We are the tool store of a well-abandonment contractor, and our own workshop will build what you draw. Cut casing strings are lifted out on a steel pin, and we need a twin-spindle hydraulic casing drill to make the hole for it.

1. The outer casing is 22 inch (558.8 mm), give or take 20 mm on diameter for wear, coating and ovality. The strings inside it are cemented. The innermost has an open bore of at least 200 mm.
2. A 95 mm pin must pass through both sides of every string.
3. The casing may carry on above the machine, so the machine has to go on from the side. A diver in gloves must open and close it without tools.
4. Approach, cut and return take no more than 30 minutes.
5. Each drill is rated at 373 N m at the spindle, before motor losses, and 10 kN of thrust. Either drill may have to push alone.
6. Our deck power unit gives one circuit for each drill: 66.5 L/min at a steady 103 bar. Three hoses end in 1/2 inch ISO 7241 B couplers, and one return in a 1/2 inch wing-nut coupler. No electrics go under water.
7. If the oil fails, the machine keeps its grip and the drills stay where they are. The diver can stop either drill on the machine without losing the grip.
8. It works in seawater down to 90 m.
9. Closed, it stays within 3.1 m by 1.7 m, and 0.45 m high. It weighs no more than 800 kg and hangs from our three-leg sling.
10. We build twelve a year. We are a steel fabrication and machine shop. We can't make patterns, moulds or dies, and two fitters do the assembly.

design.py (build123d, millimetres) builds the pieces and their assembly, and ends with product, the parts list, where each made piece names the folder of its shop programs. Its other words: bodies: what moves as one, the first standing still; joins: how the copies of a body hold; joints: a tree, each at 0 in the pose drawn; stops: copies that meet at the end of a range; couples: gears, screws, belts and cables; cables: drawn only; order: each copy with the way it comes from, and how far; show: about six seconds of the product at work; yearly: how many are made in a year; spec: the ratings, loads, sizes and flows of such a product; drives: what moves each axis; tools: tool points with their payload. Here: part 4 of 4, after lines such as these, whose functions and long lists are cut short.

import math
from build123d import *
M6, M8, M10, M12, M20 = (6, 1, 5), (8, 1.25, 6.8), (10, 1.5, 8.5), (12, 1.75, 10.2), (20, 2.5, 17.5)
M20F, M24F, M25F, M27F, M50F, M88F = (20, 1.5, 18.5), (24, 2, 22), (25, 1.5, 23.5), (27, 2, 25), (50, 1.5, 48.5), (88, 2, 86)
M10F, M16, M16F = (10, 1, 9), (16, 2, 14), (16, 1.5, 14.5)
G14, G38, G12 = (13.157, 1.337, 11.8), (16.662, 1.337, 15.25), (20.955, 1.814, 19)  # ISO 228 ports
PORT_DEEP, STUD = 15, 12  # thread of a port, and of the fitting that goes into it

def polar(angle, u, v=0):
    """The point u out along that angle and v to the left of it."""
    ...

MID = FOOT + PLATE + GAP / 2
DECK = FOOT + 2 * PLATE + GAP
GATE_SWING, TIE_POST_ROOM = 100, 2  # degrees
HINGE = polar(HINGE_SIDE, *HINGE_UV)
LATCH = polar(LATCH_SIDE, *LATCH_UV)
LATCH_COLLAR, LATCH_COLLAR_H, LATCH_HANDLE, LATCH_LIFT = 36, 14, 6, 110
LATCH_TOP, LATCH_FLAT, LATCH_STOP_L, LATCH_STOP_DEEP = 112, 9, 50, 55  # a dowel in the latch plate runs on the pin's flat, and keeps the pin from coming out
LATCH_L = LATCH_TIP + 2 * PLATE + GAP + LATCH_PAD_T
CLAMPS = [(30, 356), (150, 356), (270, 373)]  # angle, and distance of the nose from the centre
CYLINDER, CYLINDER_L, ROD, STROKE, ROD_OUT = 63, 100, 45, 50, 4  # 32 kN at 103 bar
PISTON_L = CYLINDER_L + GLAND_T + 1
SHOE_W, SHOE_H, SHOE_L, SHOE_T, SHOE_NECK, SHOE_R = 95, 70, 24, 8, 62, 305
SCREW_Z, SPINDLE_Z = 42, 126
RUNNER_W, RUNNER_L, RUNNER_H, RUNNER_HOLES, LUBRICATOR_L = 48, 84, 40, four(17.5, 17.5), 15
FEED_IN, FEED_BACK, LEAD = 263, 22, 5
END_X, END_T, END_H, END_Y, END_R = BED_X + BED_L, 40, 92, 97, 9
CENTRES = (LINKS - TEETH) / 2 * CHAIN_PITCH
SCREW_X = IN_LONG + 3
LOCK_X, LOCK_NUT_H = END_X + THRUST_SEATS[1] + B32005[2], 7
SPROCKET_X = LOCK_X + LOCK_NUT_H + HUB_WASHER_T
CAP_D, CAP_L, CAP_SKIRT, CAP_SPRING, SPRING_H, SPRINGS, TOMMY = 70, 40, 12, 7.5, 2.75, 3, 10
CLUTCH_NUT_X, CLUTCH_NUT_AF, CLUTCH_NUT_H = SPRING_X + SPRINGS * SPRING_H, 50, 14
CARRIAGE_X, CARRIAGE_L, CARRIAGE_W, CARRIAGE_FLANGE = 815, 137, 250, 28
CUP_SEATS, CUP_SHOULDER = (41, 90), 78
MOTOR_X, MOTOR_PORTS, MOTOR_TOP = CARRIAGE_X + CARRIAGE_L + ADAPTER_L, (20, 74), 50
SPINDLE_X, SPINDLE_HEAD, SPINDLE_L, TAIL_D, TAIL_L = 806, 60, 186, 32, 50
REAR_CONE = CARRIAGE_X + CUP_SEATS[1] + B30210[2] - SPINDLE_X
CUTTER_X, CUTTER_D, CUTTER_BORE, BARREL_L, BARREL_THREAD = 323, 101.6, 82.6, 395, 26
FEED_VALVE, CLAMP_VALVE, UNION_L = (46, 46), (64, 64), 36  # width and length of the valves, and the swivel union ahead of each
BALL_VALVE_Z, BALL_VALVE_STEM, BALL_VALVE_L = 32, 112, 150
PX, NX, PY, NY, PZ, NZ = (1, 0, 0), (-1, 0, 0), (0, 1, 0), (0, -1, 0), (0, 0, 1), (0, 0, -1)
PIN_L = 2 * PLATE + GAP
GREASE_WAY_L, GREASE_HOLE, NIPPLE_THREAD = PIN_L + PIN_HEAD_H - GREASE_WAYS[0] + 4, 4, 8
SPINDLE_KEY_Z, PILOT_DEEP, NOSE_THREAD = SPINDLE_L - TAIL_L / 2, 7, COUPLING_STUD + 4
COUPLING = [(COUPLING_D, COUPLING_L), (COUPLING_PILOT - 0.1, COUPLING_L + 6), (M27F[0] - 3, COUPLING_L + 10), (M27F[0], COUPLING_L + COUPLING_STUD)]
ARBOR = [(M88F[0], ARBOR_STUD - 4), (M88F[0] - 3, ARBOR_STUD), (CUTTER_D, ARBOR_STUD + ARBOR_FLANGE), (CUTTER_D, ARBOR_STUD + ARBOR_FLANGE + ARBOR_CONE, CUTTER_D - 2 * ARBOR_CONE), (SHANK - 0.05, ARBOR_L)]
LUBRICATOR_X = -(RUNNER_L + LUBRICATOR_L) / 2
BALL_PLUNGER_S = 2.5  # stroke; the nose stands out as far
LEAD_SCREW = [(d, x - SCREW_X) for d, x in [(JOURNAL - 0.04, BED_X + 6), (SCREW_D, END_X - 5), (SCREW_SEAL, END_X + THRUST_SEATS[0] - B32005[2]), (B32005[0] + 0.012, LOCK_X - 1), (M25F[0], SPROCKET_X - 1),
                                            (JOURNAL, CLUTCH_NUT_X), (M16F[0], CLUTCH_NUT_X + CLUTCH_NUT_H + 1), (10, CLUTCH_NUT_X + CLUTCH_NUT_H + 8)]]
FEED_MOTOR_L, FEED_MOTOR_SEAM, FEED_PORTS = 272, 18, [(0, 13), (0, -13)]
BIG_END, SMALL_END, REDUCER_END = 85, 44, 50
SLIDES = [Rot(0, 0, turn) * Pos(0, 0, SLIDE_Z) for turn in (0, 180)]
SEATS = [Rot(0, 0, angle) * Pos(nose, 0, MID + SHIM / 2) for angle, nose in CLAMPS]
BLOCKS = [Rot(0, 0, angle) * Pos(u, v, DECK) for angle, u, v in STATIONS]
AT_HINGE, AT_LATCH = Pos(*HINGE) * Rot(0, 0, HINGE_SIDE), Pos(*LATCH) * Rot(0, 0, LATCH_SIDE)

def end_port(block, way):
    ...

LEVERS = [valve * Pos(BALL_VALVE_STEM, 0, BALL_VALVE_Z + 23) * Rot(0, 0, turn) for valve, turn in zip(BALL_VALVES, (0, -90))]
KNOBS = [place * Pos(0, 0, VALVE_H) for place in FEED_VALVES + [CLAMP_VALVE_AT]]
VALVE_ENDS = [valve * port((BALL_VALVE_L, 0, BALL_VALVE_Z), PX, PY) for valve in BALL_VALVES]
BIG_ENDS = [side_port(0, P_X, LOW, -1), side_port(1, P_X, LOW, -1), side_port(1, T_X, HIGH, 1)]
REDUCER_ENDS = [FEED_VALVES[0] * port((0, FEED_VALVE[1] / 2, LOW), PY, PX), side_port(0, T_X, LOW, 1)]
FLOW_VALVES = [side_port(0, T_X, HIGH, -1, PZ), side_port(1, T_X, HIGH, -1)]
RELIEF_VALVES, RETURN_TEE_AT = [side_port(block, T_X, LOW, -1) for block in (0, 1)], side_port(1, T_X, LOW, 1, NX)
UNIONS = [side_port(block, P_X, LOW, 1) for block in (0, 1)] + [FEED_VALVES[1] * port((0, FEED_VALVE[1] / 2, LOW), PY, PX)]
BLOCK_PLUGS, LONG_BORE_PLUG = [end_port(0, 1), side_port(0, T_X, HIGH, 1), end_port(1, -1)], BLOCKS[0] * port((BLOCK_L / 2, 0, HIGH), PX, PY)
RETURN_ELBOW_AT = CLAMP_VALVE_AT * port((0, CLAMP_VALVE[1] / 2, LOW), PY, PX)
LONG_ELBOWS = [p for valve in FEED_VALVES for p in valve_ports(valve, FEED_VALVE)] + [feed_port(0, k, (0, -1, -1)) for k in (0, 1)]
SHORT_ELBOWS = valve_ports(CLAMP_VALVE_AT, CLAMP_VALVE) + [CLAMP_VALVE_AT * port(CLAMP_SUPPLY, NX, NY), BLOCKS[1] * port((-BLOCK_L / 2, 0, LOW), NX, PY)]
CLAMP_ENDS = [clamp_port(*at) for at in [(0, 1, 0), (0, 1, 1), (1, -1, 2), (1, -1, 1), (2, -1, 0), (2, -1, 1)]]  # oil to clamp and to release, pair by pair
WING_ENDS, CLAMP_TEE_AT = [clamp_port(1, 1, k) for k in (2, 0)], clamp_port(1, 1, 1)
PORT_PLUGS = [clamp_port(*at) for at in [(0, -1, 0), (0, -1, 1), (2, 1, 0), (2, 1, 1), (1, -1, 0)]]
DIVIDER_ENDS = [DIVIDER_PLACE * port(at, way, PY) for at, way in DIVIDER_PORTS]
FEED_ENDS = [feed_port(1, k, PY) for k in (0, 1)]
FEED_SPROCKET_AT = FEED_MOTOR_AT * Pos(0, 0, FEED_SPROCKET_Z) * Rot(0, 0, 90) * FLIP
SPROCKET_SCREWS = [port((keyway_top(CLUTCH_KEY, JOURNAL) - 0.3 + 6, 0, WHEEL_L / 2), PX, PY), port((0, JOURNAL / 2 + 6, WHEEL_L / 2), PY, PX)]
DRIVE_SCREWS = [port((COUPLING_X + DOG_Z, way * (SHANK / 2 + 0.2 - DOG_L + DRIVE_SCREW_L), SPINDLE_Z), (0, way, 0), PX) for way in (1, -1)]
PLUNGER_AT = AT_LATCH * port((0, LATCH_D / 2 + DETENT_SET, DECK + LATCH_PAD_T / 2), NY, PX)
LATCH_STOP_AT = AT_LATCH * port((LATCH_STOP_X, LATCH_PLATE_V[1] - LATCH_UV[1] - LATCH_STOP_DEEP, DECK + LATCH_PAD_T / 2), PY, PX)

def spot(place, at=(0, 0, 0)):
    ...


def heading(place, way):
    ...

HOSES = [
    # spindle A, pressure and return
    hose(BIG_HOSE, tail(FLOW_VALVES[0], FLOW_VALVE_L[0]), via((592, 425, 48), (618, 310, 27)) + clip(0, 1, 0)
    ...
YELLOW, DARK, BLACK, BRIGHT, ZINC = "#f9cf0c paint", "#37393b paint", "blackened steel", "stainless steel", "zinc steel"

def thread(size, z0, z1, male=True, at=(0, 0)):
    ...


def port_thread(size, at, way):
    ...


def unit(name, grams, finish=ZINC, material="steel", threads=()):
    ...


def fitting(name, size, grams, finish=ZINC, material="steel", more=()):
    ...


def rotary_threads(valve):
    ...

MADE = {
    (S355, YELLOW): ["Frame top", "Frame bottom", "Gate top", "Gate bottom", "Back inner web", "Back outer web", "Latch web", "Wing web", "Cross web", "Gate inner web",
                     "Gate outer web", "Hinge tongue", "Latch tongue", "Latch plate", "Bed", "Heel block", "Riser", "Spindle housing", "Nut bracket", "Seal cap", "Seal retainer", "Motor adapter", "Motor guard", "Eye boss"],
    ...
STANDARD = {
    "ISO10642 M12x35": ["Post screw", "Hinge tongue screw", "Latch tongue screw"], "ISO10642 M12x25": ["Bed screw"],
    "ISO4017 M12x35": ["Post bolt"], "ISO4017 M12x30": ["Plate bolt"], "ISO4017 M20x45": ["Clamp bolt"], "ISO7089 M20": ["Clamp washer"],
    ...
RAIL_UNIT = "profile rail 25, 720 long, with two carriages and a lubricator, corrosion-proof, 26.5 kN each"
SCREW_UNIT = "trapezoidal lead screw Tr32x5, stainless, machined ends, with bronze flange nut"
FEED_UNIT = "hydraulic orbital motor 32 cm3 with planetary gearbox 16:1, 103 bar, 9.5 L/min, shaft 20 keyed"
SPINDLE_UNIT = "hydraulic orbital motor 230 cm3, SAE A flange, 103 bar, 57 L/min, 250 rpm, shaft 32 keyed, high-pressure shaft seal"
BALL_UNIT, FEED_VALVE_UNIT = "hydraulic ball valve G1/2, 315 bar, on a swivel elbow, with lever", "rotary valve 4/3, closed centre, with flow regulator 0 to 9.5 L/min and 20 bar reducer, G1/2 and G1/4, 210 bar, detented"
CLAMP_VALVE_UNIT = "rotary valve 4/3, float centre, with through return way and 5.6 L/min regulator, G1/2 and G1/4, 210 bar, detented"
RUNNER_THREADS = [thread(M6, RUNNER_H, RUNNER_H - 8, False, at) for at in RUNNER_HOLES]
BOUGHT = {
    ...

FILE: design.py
    "Leading runner": unit(RAIL_UNIT, 570, "ground steel", "stainless bearing steel", RUNNER_THREADS + [thread(M10F, RUNNER_H - 1, RUNNER_H - 1 - NIPPLE_THREAD, False, (LUBRICATOR_X, 0))]),
    "Lead screw": unit(SCREW_UNIT, 4600, BRIGHT, "stainless steel", [thread(M25F, LOCK_X - 1 - SCREW_X, SPROCKET_X - 1 - SCREW_X), thread(M16F, CLUTCH_NUT_X - SCREW_X, LEAD_SCREW[-2][1])]),
    "Feed nut": unit(SCREW_UNIT, 720, "bronze", "bronze"),
    "Thrust cup": unit("taper roller bearing 32005, 25 x 47 x 15", 36, "ground steel", "bearing steel 100Cr6"),
    "Thrust cone": unit("taper roller bearing 32005, 25 x 47 x 15", 74, "ground steel", "bearing steel 100Cr6"),
    "Spindle cup": unit("taper roller bearing 30210, 50 x 90 x 21.75", 178, "ground steel", "bearing steel 100Cr6"),
    "Spindle cone": unit("taper roller bearing 30210, 50 x 90 x 21.75", 362, "ground steel", "bearing steel 100Cr6"),
    "Thrust nut": unit("self-locking bearing nut KM5, M25x1.5", 28, threads=[thread(M25F, 0, LOCK_NUT_H, False)]),
    "Spindle nut": unit("self-locking bearing nut KM10, M50x1.5", 140, threads=[thread(M50F, 0, 11, False)]),
    "Feed motor": unit(FEED_UNIT, 5200, "#85735f steel", threads=[port_thread(G14, (*at, -FEED_MOTOR_L), PZ) for at in FEED_PORTS]),
    "Feed shaft": unit(FEED_UNIT, 280, "steel"),
    "Spindle motor": unit(SPINDLE_UNIT, 7400, "#26211f paint", "cast iron", [port_thread(G12, (way * MOTOR_PORTS[0], MOTOR_TOP, MOTOR_PORTS[1]), NY) for way in (1, -1)]),
    "Motor shaft": unit(SPINDLE_UNIT, 520, "steel"),
    "Feed sprocket": unit("sprocket 06B-1, 15 teeth, bore 20, keyway 6", 141, "steel", "steel C45",
                          [{**thread(M6, 0, 0, False), "from": [17 * x, 17 * y, 12.5], "to": [10 * x, 10 * y, 12.5]} for x, y in [(1, 0), (0, 1)]]),
    "Chain": unit("roller chain 06B-1, simplex, 54 pitches", 210, "steel"),
    "Clutch key": unit("parallel key DIN6885 A 6 x 6 x 20, steel C45", 5.3, "steel", "steel C45"), "Spindle key": unit("parallel key DIN6885 A 10 x 8 x 45, steel C45", 27, "steel", "steel C45"),
    "Disc spring": unit("stainless disc spring 40 x 20.4 x 2.25, free height 3.15, 6000 N", 16.4, BRIGHT, "stainless spring steel 301"),
    "Carbide tooth": unit("brazing tip, tungsten carbide P40, 10 x 6 x 16, ground with end and side relief", 11, "dark grey steel", "tungsten carbide"),
    "Ball valve": fitting(BALL_UNIT, G12, 950, more=[port_thread(G12, (BALL_VALVE_L, 0, BALL_VALVE_Z), NX)]), "Valve lever": unit(BALL_UNIT, 90, "#d5302a paint"),
    "Angled coupler": fitting("quick coupler ISO 7241 B 1/2, brass, on a 40 deg adapter G1/2, 210 bar", G12, 560, "brass", "brass"),
    "Straight coupler": fitting("quick coupler ISO 7241 B 1/2, brass, G1/2, 210 bar", G12, 460, "brass", "brass"),
    "Wing coupler": fitting("wing nut coupler 1/2, brass, G1/2, 210 bar", G12, 590, "brass", "brass"),
    "Block plug": fitting("screw plug G1/2 with captive seal, 400 bar", G12, 44),
    "Feed valve": unit(FEED_VALVE_UNIT, 800, threads=rotary_threads(FEED_VALVE)), "Feed knob": unit(FEED_VALVE_UNIT, 80, BRIGHT),
    "Clamp valve": unit(CLAMP_VALVE_UNIT, 1650, threads=rotary_threads(CLAMP_VALVE)), "Clamp handle": unit(CLAMP_VALVE_UNIT, 80, "#c8452a paint"),
    "Flow control": fitting("flow control and shut-off valve G1/2, 60 L/min, 210 bar, swivel, with adapter and hose end DN12", G12, 780),
    "Short flow control": fitting("flow control and shut-off valve G1/2, 60 L/min, 210 bar, swivel, with hose end DN12", G12, 520),
    "Relief valve": fitting("return line relief valve G1/2, 40 bar, swivel, vents to the sea", G12, 720),
    "Big hose end": fitting("crimped hose fitting DN12, G1/2, 275 bar", G12, 230), "Small hose end": fitting("crimped hose fitting DN6, G1/4, 400 bar", G14, 70),
    "Reducing hose end": fitting("crimped hose fitting DN6, G1/2, 400 bar", G12, 120), "Clamp tee": fitting("crimped hose tee DN6, G1/4, swivel, 400 bar", G14, 105),
    "Return tee": fitting("crimped hose tee DN12 and DN6, long, G1/2, swivel, 275 bar", G12, 640), "Return elbow": fitting("crimped hose elbow DN6, G1/2, swivel, 400 bar", G12, 125),
    "Long elbow": fitting("crimped hose elbow DN6, G1/4, swivel, long drop, 400 bar", G14, 105), "Short elbow": fitting("crimped hose elbow DN6, G1/4, swivel, 400 bar", G14, 85),
    "Low motor elbow": fitting("crimped hose elbow DN12, G1/2, swivel, 275 bar", G12, 250), "High motor elbow": fitting("crimped hose elbow DN12, G1/2, swivel, long drop, 275 bar", G12, 280),
    "Hose clip": unit("stacked twin hose guide, 4 x 22", 60, "#ece6d6 plastic", "PP"),
}
PIECES = {name: {"folder": name.lower().replace(" ", "_"), "material": material, "finish": finish} for (material, finish), names in MADE.items() for name in names}
PIECES |= {name: {"bought": size} for size, names in STANDARD.items() for name in names} | BOUGHT
for finish, names in {ZINC: ["Rail screw", "Guide screw", "Pin screw", "Outer plate screw", "Case screw", "Block screw", "Valve screw", "Clip screw"],
                      "#b99a3c zinc steel": ["Post screw", "Hinge tongue screw", "Latch tongue screw", "Inner plate screw", "Housing screw", "Guard screw", "Seal cap screw"]}.items():
    for name in names:
        PIECES[name]["finish"] = finish
for name, planned in {"Spindle": [thread(M27F, PILOT_DEEP, NOSE_THREAD, False), thread(M50F, REAR_CONE - 1, SPINDLE_L - TAIL_L)], "Coupling": [thread(M27F, COUPLING[-2][1], COUPLING[-1][1])],
                      "Cutter barrel": [thread(M88F, BARREL_L - BARREL_THREAD, BARREL_L, False)], "Cutter arbor": [thread(M88F, 0, ARBOR[0][1])]}.items():
    PIECES[name]["threads"] = planned


# ---------------------------------------------------------------- bodies, joins, joints and the order of assembly
def copies(name, count=1, k=0):
    """The copies of a piece in the k-th of several like units that have count each."""
    return [f"{name}-{k * count + n + 1}" for n in range(count)]


def put(names, way=None, travel=0, **more):
    return {"put": names, **({"from": [round(c, 4) for c in way], "travel": travel} if way else {}), **more}


def group(name, steps, way, travel):
    return [{"group": name, "steps": steps}, put(["@" + name], way, travel)]


def screwed_in(name, numbers, places, travel=20):
    return [put([f"{name}-{n}"], heading(place, PZ), travel) for n, place in zip(numbers, places)]


FRAME_WEBS = ["Back inner web-1", "Back outer web-1", "Latch web-1", *copies("Wing web", 2), *copies("Cross web", 4)]
GATE_WEBS = copies("Gate inner web", 2) + copies("Gate outer web", 2)
BODIES = {"frame": ["Frame bottom-1"], "latch pin": ["Latch pin-1", "Latch handle-1", "Latch knob-1"], "detent ball": ["Plunger ball-1"],
          "gate": ["Gate bottom-1", "Gate top-1", *GATE_WEBS, *copies("Hinge tongue", 2), *copies("Hinge bush", 2), *copies("Hinge tongue screw", 12), "Latch plate-1", "Latch stop-1", "Plunger body-1",
                   *copies("Inner plate screw", 3), *copies("Outer plate screw", 2), "Plate bolt-1", "Large washer-4", "Blanking plug-2", "Blanking plug-3",
                   *copies("Port plug", 2, 1), *copies("Small hose end", 2, 2), *[c for k in (2, 5) for name in ("Clamp bolt", "Clamp washer") for c in copies(name, 4, k)],
                   *[c for name, count in [("Clamp body", 1), ("Gland", 1), ("Rod seal", 1), ("Wiper", 1), ("Gland ring", 1), ("Gland screw", 4), ("Check valve", 1), ("Bleed plug", 1),
                                             ("Gallery plug", 3), ("Feed hole plug", 1), ("Clamp shim", 1)]
                     for c in copies(name, count, 2)]]}
JOINS = [[web, plate + "-1", "weld"] for webs, plates in [(FRAME_WEBS, ("Frame bottom", "Frame top")), (GATE_WEBS, ("Gate bottom", "Gate top"))] for web in webs for plate in plates]  # MAG fillets
JOINS += [[f"Hinge bush-{n}", f"Hinge tongue-{n}", "press"] for n in (1, 2)] + [["Latch handle-1", "Latch pin-1", "press"], ["Latch stop-1", "Latch plate-1", "press"]] + [[boss, "Frame top-1", "weld"] for boss in copies("Eye boss", 3)] + [[c, "Frame top-1", "press"] for c in copies("Deck dowel", 8)]
JOINTS = [{"name": "detent", "type": "slide", "on": "gate", "moves": "detent ball", "at": spot(PLUNGER_AT), "axis": heading(PLUNGER_AT, NZ), "range": [0, BALL_PLUNGER_S]},
          {"name": "latch", "type": "slide", "on": "gate", "moves": "latch pin", "at": [*LATCH, DECK], "axis": PZ, "range": [0, LATCH_TOP],
           "after": {"detent": BALL_PLUNGER_S}, "holds_by": ["Plunger ball-1", "Latch pin-1"]},
          {"name": "gate", "type": "hinge", "on": "frame", "moves": "gate", "at": [*HINGE, MID], "axis": NZ, "range": [0, GATE_SWING], "after": {"detent": BALL_PLUNGER_S, "latch": LATCH_LIFT}}]
STOPS = [{"joint": "latch", "at": 0, "between": ["Latch pin-1", "Latch plate-1"]}, {"joint": "latch", "at": LATCH_TOP, "between": ["Latch pin-1", "Latch stop-1"]},
         {"joint": "gate", "at": 0, "between": ["Gate bottom-1", "Frame bottom-1"]}, {"joint": "gate", "at": GATE_SWING, "between": ["Hinge tongue-1", "Post-1"]}]
DRIVES, COUPLES, TOOLS = [], [], []
SHOES = ["Shoe-1", "Shoe-2", "Gate shoe-1"]


def clamp_steps(k):
    one, inward = (lambda name: copies(name, 1, k)), heading(SEATS[k], NX)
    far_side = [screwed_in("Port plug", (1, 2), PORT_PLUGS, 15),
                screwed_in("Port plug", (5,), PORT_PLUGS[4:], 15) + screwed_in("Clamp tee", (1,), [CLAMP_TEE_AT], 15) + screwed_in("Small hose end", (9, 10), WING_ENDS, 15),
                screwed_in("Port plug", (3, 4), PORT_PLUGS[2:], 15)][k]
    return [put(one("Clamp body")),
            *group(f"piston {k + 1}", [put(one("Piston")), put(one("Piston seal"), in_place="opened")], inward, CYLINDER_L),
            *group(f"gland {k + 1}", [put(one("Gland")), put(one("Rod seal"), in_place="opened"), put(one("Wiper"), inward, 10), put(one("Gland ring"), in_place="opened")], inward, 80),
            put(copies("Gland screw", 4, k), inward, 35), put([SHOES[k]], inward, 25), put(one("Shoe guide"), PZ, 20), put(one("Shoe screw"), PZ, 85), put(one("Check valve") + one("Bleed plug"), PZ, 60),
            put(copies("Gallery plug", 3, k), inward, 45), put(one("Feed hole plug"), heading(SEATS[k], PY), 15),
            put(copies("Small hose end", 2, k), heading(CLAMP_ENDS[2 * k], PZ), 15), *far_side]


def clamp_fitting(k):
    return [put([f"Clamp shim-{k + 1}"], heading(SEATS[k], NX), 250), *group(f"clamp {k + 1}", clamp_steps(k), heading(SEATS[k], NX), 250),
            put(copies("Clamp washer", 4, k), PZ, 5), put(copies("Clamp bolt", 4, k), PZ, 50), put(copies("Clamp washer", 4, k + 3), NZ, 5), put(copies("Clamp bolt", 4, k + 3), NZ, 50)]


for k, seat_at in enumerate(SEATS):
    name = f"clamp {k + 1}"
    BODIES[name] = [f"{piece}-{k + 1}" for piece in ("Piston", "Piston seal", "Shoe guide", "Shoe screw")] + [SHOES[k]]
    JOINS.append([f"Wiper-{k + 1}", f"Gland-{k + 1}", "press"])
    JOINTS.append({"name": name, "type": "slide", "on": "gate" if k == 2 else "frame", "moves": name, "at": spot(seat_at), "axis": heading(seat_at, NX), "range": [-ROD_OUT, STROKE - ROD_OUT]})
    DRIVES.append({"joint": name, "by": [f"Clamp body-{k + 1}", f"Piston-{k + 1}"], "rated": 30000, "peak": 32000, "speed": 10, "brake": True})  # a check valve is the brake
    STOPS += [{"joint": name, "at": at, "between": [f"Piston-{k + 1}", f"{stop}-{k + 1}"]} for at, stop in [(-ROD_OUT, "Clamp body"), (STROKE - ROD_OUT, "Gland")]]

# Every screw goes in with medium thread locker; spindle housings, chain cases and clutches are packed with grease. The clamps' hoses are coupled through the hand holes.
ORDER = [put(["Frame bottom-1"]), put(FRAME_WEBS + copies("Post", 5), PZ, 20), put(["Frame top-1"], PZ, 20), put(copies("Eye boss", 3), PZ, 20),
         put(copies("Post screw", 5), NZ, 40), put(["Post screw-6", "Post screw-7", "Blanking plug-1", *copies("Large washer", 3)], PZ, 40), put(copies("Post bolt", 3), PZ, 40),
         put(copies("Latch tongue", 2), (*polar(240, 1), 0), 130), put(copies("Latch tongue screw", 4), NZ, 40), put(copies("Latch tongue screw", 4, 1), PZ, 40),
         *clamp_fitting(0), *clamp_fitting(1),
         *group("divider", [put(["Flow divider-1"]), *screwed_in("Small hose end", range(11, 15), DIVIDER_ENDS, 15)], NZ, 110), put(copies("Divider screw", 2), NZ, 80),
         *group("gate", [put(["Gate bottom-1"]), put(GATE_WEBS, PZ, 20), put(["Gate top-1"], PZ, 20),
                         put(copies("Hinge tongue", 2), (*polar(120, 1), 0), 150), put(copies("Hinge tongue screw", 6), NZ, 40), put(copies("Hinge tongue screw", 6, 1), PZ, 40),
                         put(["Hinge bush-1"], NZ, 25), put(["Hinge bush-2"], PZ, 25), put(["Latch plate-1", "Blanking plug-2", "Blanking plug-3"], PZ, 20),
                         put([*copies("Inner plate screw", 3), *copies("Outer plate screw", 2), "Large washer-4"], PZ, 35), put(["Plate bolt-1"], PZ, 35), *clamp_fitting(2)], NY, 200),
         put(copies("Hinge shim", 2), NY, 130), put(["Hinge pin-1"], PZ, PIN_L + 5), put(copies("Pin screw", 3) + ["Hinge nipple-1"], PZ, 30),
         *group("latch pin", [put(["Latch pin-1"]), put(["Latch handle-1"], heading(AT_LATCH, PX), 60), put(["Latch knob-1"], PZ, 25)], PZ, LATCH_L + 5),
         put(["Plunger body-1", "Plunger ball-1"], heading(PLUNGER_AT, NZ), 35), put(["Latch stop-1"], heading(LATCH_STOP_AT, PZ), 60),
         put(copies("Lifting eye", 3), PZ, 40), put(copies("Deck dowel", 8), PZ, 20)]

for k, (side, slide) in enumerate(zip("AB", SLIDES)):
    def of(*names):
        """This slide's copies: a name, or a name and its count."""
        return [c for name in names for c in (copies(name, 1, k) if isinstance(name, str) else copies(*name, k))]

    out, inward, across = (heading(slide, way) for way in (PX, NX, PY))
    carriage, spindle, feed, screw, rotor = (f"{name} {side}" for name in ("carriage", "spindle", "feed", "screw", "feed motor"))
    cups, cones, thrust_cups, thrust_cones, seals, rings, gaskets = (of((name, 2)) for name in ("Spindle cup", "Spindle cone", "Thrust cup", "Thrust cone", "Spindle seal", "Housing ring", "Case gasket"))
    bonded = [list(pair) for pair in zip(of(("Bonded seal ring", 5)), of(("Bonded seal lip", 5)))]
    BODIES[carriage] = of(("Leading runner", 2), ("Trailing runner", 2), ("Runner nipple", 2), ("Riser", 2), ("Runner screw", 16), ("Housing dowel", 2), "Spindle housing", ("Housing screw", 4), "Feed nut",
                          "Nut bracket", ("Bracket dowel", 2), ("Bracket screw", 4),
                          ("Feed nut screw", 4), "Grease cover", "Port ring", "Filler screw", "Seal cap", "Seal retainer", ("Seal cap screw", 4), "Motor adapter", ("Adapter screw", 4), "Spindle motor", "Motor ring",
                          ("Motor screw", 2), "Motor guard", "Guard strip", ("Guard screw", 2), "Low motor elbow", "High motor elbow") + cups + seals + rings + bonded[4]
    BODIES[spindle] = of("Spindle", "Spindle nut", "Spindle key", "Drive sleeve", "Sleeve screw", "Motor shaft", "Coupling", ("Drive screw", 2), "Cutter arbor", "Cutter barrel", ("Carbide tooth", 4)) + cones
    BODIES[screw] = of("Lead screw", "Thrust nut", "Hub washer", "Clutch sprocket", "Clutch plate", "Clutch key", "Clutch cap", ("Disc spring", SPRINGS), "Clutch nut", "Clutch screw", "Sprocket ring") + thrust_cones
    BODIES[rotor] = of("Feed shaft", "Feed sprocket", ("Sprocket screw", 2))
    for hub, parts in [("Guide plate", of("Guide bush", "Tail bush")), ("Bed", of(("End dowel", 2))), ("End plate", thrust_cups + of("Screw seal")), ("Case lid", of("Lid seal")),
                       ("Spindle housing", cups), ("Nut bracket", of(("Bracket dowel", 2))), ("Seal cap", seals), ("Spindle", cones + of("Spindle key")), ("Lead screw", thrust_cones + of("Clutch key"))]:
        JOINS += [[part, *of(hub), "press"] for part in parts]
    JOINS += [[pin, riser, "press"] for pin, riser in zip(of(("Housing dowel", 2)), of(("Riser", 2)))]
    JOINS += [[tooth, *of("Cutter barrel"), "solder"] for tooth in of(("Carbide tooth", 4))]  # torch-brazed with silver
    JOINTS += [{"name": feed, "type": "slide", "on": "frame", "moves": carriage, "at": spot(slide, (CARRIAGE_X, 0, SCREW_Z)), "axis": inward, "range": [-FEED_BACK, FEED_IN]},
               {"name": spindle, "type": "hinge", "on": carriage, "moves": spindle, "at": spot(slide, (CARRIAGE_X + CUP_SEATS[0], 0, SPINDLE_Z)), "axis": inward},
               {"name": screw, "type": "hinge", "on": "frame", "moves": screw, "at": spot(slide, (END_X + END_T / 2, 0, SCREW_Z)), "axis": out},
               {"name": rotor, "type": "hinge", "on": "frame", "moves": rotor, "at": spot(slide, (END_X, -CENTRES, SCREW_Z)), "axis": out}]
    COUPLES += [{"follows": screw, "drive": feed, "ratio": 360 / LEAD, "between": of("Lead screw", "Feed nut"), "unit": True},
                {"follows": rotor, "drive": screw, "between": of("Feed sprocket", "Clutch sprocket"), "belt": of("Chain")[0]}]
    STOPS += [{"joint": feed, "at": -FEED_BACK, "between": of("Nut bracket", "Bed")}, {"joint": feed, "at": FEED_IN, "between": of("Feed nut", "Tail bush")}]
    # The screw needs 23 to 31 N m for 10 kN. The slip clutch limits the thrust, and the feed valve's 20 bar hold the motor to 160 N m, which the chain bears.
    DRIVES += [{"joint": feed, "by": of("Feed motor", "Feed shaft"), "rated": 10000, "peak": 12000, "speed": 1.5, "brake": True},
               {"joint": spindle, "by": of("Spindle motor", "Motor shaft"), "rated": 300, "peak": 330, "speed": 1500}]  # of 373 N m before losses
    TOOLS.append({"on": of("Cutter barrel")[0], "at": spot(slide, (CUTTER_X, 0, SPINDLE_Z)), "payload_kg": 8})  # a core of steel and grout
    ORDER += [put(of("Bed"), PZ, 20), put(of(("Bed screw", 8), ("Rail", 2)), PZ, 40), put(of(("Rail screw", 24)), PZ, 40), put(of(("End dowel", 2)), out, 20),
              *group(f"guide {side}", [put(of("Guide plate")), put(of("Guide bush", "Tail bush"), out, 35), put(of("Bush screw"), PZ, 20)], PZ, 25), put(of(("Guide screw", 2)), PZ, 205),
              put(of(("Leading runner", 2)), out, 480), put(of(("Trailing runner", 2)), out, 380),
              put(of(("Riser", 2), ("Runner nipple", 2)), PZ, 20), put(of(("Runner screw", 16), ("Housing dowel", 2)), PZ, 30),
              *group(f"head {side}", [
                  put(of("Spindle housing")), *group(f"bracket {side}", [put(of("Nut bracket")), put(of(("Bracket dowel", 2)), PZ, 20)], NZ, 20),
                  put(of(("Bracket screw", 4)), NZ, 70), put([cups[0], cones[0]], inward, 45), put(of("Spindle"), inward, SPINDLE_L), put([cups[1], cones[1]], out, 95), put(of("Spindle nut"), out, 70),
                  *group(f"cap {side}", [put(of("Seal cap")), put(seals[:1], inward, 20), put(seals[1:], inward, 12), put(rings[:1], in_place="opened")], inward, 30),
                  put(of("Seal retainer"), inward, 10), put(of(("Seal cap screw", 4), "Coupling", "Feed nut"), inward, 75), put(of(("Feed nut screw", 4)), inward, 30), put(of("Spindle key"), across, 15),
                  *group(f"adapter {side}", [put(of("Motor adapter")), put(rings[1:] + of("Motor ring"), in_place="opened")], out, 110), put(of(("Adapter screw", 4)), out, 125),
                  *group(f"motor {side}", [put(of("Spindle motor", "Motor shaft")), put(of("Drive sleeve"), inward, 55), put(of("Sleeve screw"), PZ, 15)], out, 120), put(of(("Motor screw", 2)), out, 40),
                  put(of("Port ring"), PZ, 10), put(of("Grease cover", "Motor guard"), PZ, 35), put(of("Guard strip"), PZ, 10), put(bonded[4], PZ, 10),
                  put(of("Filler screw", ("Guard screw", 2), "Low motor elbow"), PZ, 25), put(of("High motor elbow"), PZ, 20)], PZ, 100),
              put(of(("Housing screw", 4)), PZ, 45), put(of("Lead screw"), out, 760),
              *group(f"end {side}", [put(of("End plate")), put([thrust_cups[0], thrust_cones[0]], inward, 30), put(of("Screw seal", "Feed motor ring"), inward, 10),
                                     put(of("Feed motor", "Feed shaft"), inward, 70), put(of(("Feed motor screw", 4)), inward, 25)], out, 150),
              *[put(pair, out, 15) for pair in bonded[:4]], put(of(("End screw", 4)), out, 65),
              put(of("Heel block"), NZ, 45), put(of(("Lower end screw", 2)), out, 65), put(of(("Heel screw", 4)), NZ, 55),
              put([thrust_cups[1], thrust_cones[1]], out, 120), put(of("Thrust nut", "Feed sprocket"), out, 100), put(of("Hub washer"), out, 95),
              *screwed_in("Sprocket screw", (2 * k + 1, 2 * k + 2), [slide * FEED_SPROCKET_AT * p for p in SPROCKET_SCREWS], 12),
              *group(f"sprocket {side}", [put(of("Clutch sprocket")), put(of("Sprocket ring"), in_place="opened")], out, 95),
              put(of("Chain"), in_place="wound"),  # laid round the sprockets and closed with its connecting link
              put(gaskets[:1], out, 105), put(of("Chain case"), out, 105), put(gaskets[1:], out, 80),
              *group(f"lid {side}", [put(of("Case lid")), put(of("Lid seal"), out, 10)], out, 80), put(of(("Case screw", 6), "Clutch plate"), out, 65),
              put(of("Clutch key"), across, 10), put(of("Clutch cap"), out, 70), *[put([spring], out, 35) for spring in of(("Disc spring", SPRINGS))], put(of("Clutch nut"), out, 30), put(of("Clutch screw"), NZ, 20),
              *group(f"cutter {side}", [put(of("Cutter barrel")), put(of(("Carbide tooth", 4)), inward, 20), put(of("Cutter arbor"), out, 30)], inward, 330),
              *screwed_in("Drive screw", (2 * k + 1, 2 * k + 2), [slide * p for p in DRIVE_SCREWS], 25)]

ORDER += [
    *group("station A", [put(["Crossover block-1"]), *screwed_in("Valve union", (1,), UNIONS), put(["Feed valve-1", "Feed knob-1"], heading(BLOCKS[0], PY), 20),
                         *screwed_in("Block plug", (1, 2), BLOCK_PLUGS), *screwed_in("Long bore plug", (1,), [LONG_BORE_PLUG]), *screwed_in("Wing coupler", (1,), [end_port(0, -1)]),
                         *screwed_in("Big hose end", (1,), BIG_ENDS), *screwed_in("Relief valve", (1,), RELIEF_VALVES), *screwed_in("Flow control", (1,), FLOW_VALVES),
                         *screwed_in("Long elbow", (1, 2), LONG_ELBOWS, 14), *screwed_in("Reducing hose end", (1, 2), REDUCER_ENDS)], PZ, 20),
    *group("station B", [put(["Valve block-1"]), *screwed_in("Valve union", (2,), UNIONS[1:]), put(["Feed valve-2", "Feed knob-2"], heading(BLOCKS[1], PY), 20),
                         *screwed_in("Valve union", (3,), UNIONS[2:]), put(["Clamp valve-1", "Clamp handle-1"], heading(BLOCKS[1], PY), 20), *screwed_in("Block plug", (3,), BLOCK_PLUGS[2:]),
                         *screwed_in("Angled coupler", (2,), [end_port(1, 1)]), *screwed_in("Short elbow", (1, 2, 3, 4), SHORT_ELBOWS, 14),
                         *screwed_in("Long elbow", (3, 4), LONG_ELBOWS[2:], 14), *screwed_in("Return elbow", (1,), [RETURN_ELBOW_AT]),
                         *screwed_in("Return tee", (1,), [RETURN_TEE_AT]), *screwed_in("Relief valve", (2,), RELIEF_VALVES[1:]), *screwed_in("Big hose end", (2, 3), BIG_ENDS[1:]),
                         *screwed_in("Short flow control", (1,), FLOW_VALVES[1:])], PZ, 20),
    put([*copies("Block screw", 4), *copies("Valve screw", 6), *copies("Hose clip", 2)], PZ, 105), put(copies("Clip screw", 2), PZ, 75),
    *[put([f"Ball valve-{n}", f"Valve lever-{n}"], PZ, 20) for n in (1, 2)], *screwed_in("Angled coupler", (1,), VALVE_ENDS), *screwed_in("Straight coupler", (1,), VALVE_ENDS[1:]),
    *[{"put": [f"Long elbow-{n}"], "path": [[-STUD - 0.5, 0, 0], [0, -150, 0]]} for n in (6, 5)], *screwed_in("Small hose end", (7, 8), FEED_ENDS)]

for name, moving, fixed, place, swing in [("stop valve A", "Valve lever-1", "Ball valve-1", LEVERS[0], [-90, 0]), ("stop valve B", "Valve lever-2", "Ball valve-2", LEVERS[1], [0, 90]),
                                          ("feed valve A", "Feed knob-1", "Feed valve-1", KNOBS[0], None), ("feed valve B", "Feed knob-2", "Feed valve-2", KNOBS[1], None),
                                          ("clamp valve", "Clamp handle-1", "Clamp valve-1", KNOBS[2], None)]:
    BODIES[name] = [moving]
    JOINTS.append({"name": name, "type": "hinge", "on": "frame", "moves": name, "at": spot(place), "axis": PZ, "holds_by": [fixed, moving], **({"range": swing} if swing else {})})

CASING = 558.8  # 22 inch; as drawn the shoes take 21 to 24 inch, and larger casings need shorter clamps and cutters
CLAMPED = {f"clamp {k + 1}": round(CLAMPS[0][1] + CYLINDER_L - ROD_OUT - PISTON_L - SHOE_L - CASING / 2, 1) for k in range(len(CLAMPS))}
product = {
    "name": "Twin-spindle hydraulic casing drill",
    "yearly": 12,
    "pieces": PIECES,
    "bodies": BODIES,
    "joins": JOINS,
    "joints": JOINTS,
    "stops": STOPS,
    "couples": COUPLES,
    "drives": DRIVES,
    "tools": TOOLS,
    # Supply: oil at a steady 103 bar from a deck power unit and console, which are left out; there are no electrics.
    # Each station has a pressure coupler, behind a ball valve with a red lever, and a return coupler, for one drill: 57 + 9.5 L/min.
    # Spindles, in DN12 hose: a flow control in the supply of each sets its speed or stops it; the return is open, with a 40 bar relief valve in case its coupler is off.
    # Feeds, in DN6 hose: each station's feed valve meters up to 9.5 L/min, at 20 bar at most, to either port of its feed motor.
    # Clamps, in DN6 hose: the clamp valve has its own supply from block B, and stays at "clamp" all through the cut; feed valve B's return only passes through its body.
    # The flow divider gives each cylinder 1.9 L/min, so that the three shoes go in alike and centre the ring; its end-of-stroke valves then bring all to full pressure.
    # If the supply fails, a check valve in each clamp locks its own cylinder until the release line opens it.
    # Stop: the console's button, or the red levers, cut spindle and feed oil; the screws lock themselves and the clamps stay shut.
    "cables": HOSES,
    "order": ORDER,
    "show": [{"move": {"detent": BALL_PLUNGER_S}, "seconds": 0.1}, {"move": {"latch": LATCH_LIFT}, "seconds": 0.3}, {"move": {"gate": 60}, "seconds": 0.7},
             {"move": {"gate": 0}, "seconds": 0.7}, {"move": {"latch": 0}, "seconds": 0.3}, {"move": {"detent": 0, "stop valve B": 90, "clamp valve": 45}, "seconds": 0.2},
             {"move": CLAMPED, "seconds": 0.5}, {"move": {"feed valve A": 45, "feed valve B": 45}, "seconds": 0.15},
             {"move": {"feed A": 250, "feed B": 250, "spindle A": 1440, "spindle B": 1440}, "seconds": 2.1, "steady": True},
             {"move": {"feed valve A": -45, "feed valve B": -45, "spindle A": 1540, "spindle B": 1540}, "seconds": 0.15, "steady": True},
             {"move": {"feed A": 0, "feed B": 0, "spindle A": 2160, "spindle B": 2160}, "seconds": 0.9, "steady": True},
             {"move": {"feed valve A": 0, "feed valve B": 0, "clamp valve": -45}, "seconds": 0.15},
             {"move": dict.fromkeys(CLAMPED, 0), "seconds": 0.4}, {"move": {"clamp valve": 0, "stop valve B": 0}, "seconds": 0.15}],
    "spec": {"grams": 729000, "size": [2760, None, None],
             "loads": [{"in": "Clamp body-1", "bar": 103}, {"in": "Valve block-1", "bar": 103}, {"joint": "spindle A", "newton_metres": 373}, {"joint": "feed A", "newtons": 10000}],
             "flows": [{"of": "oil", "bar": 103, "in": spot(VALVE_ENDS[1], (0, 0, 95)), "out": spot(BIG_ENDS[1], (0, 0, BIG_END - 3)), "bore": 10},
                       {"of": "oil", "bar": 103, "in": spot(CLAMP_ENDS[0], (0, 0, SMALL_END - 3)), "out": spot(SEATS[0], (CYLINDER_L - ROD_OUT / 2, 0, 0)), "bore": 4}]},
}
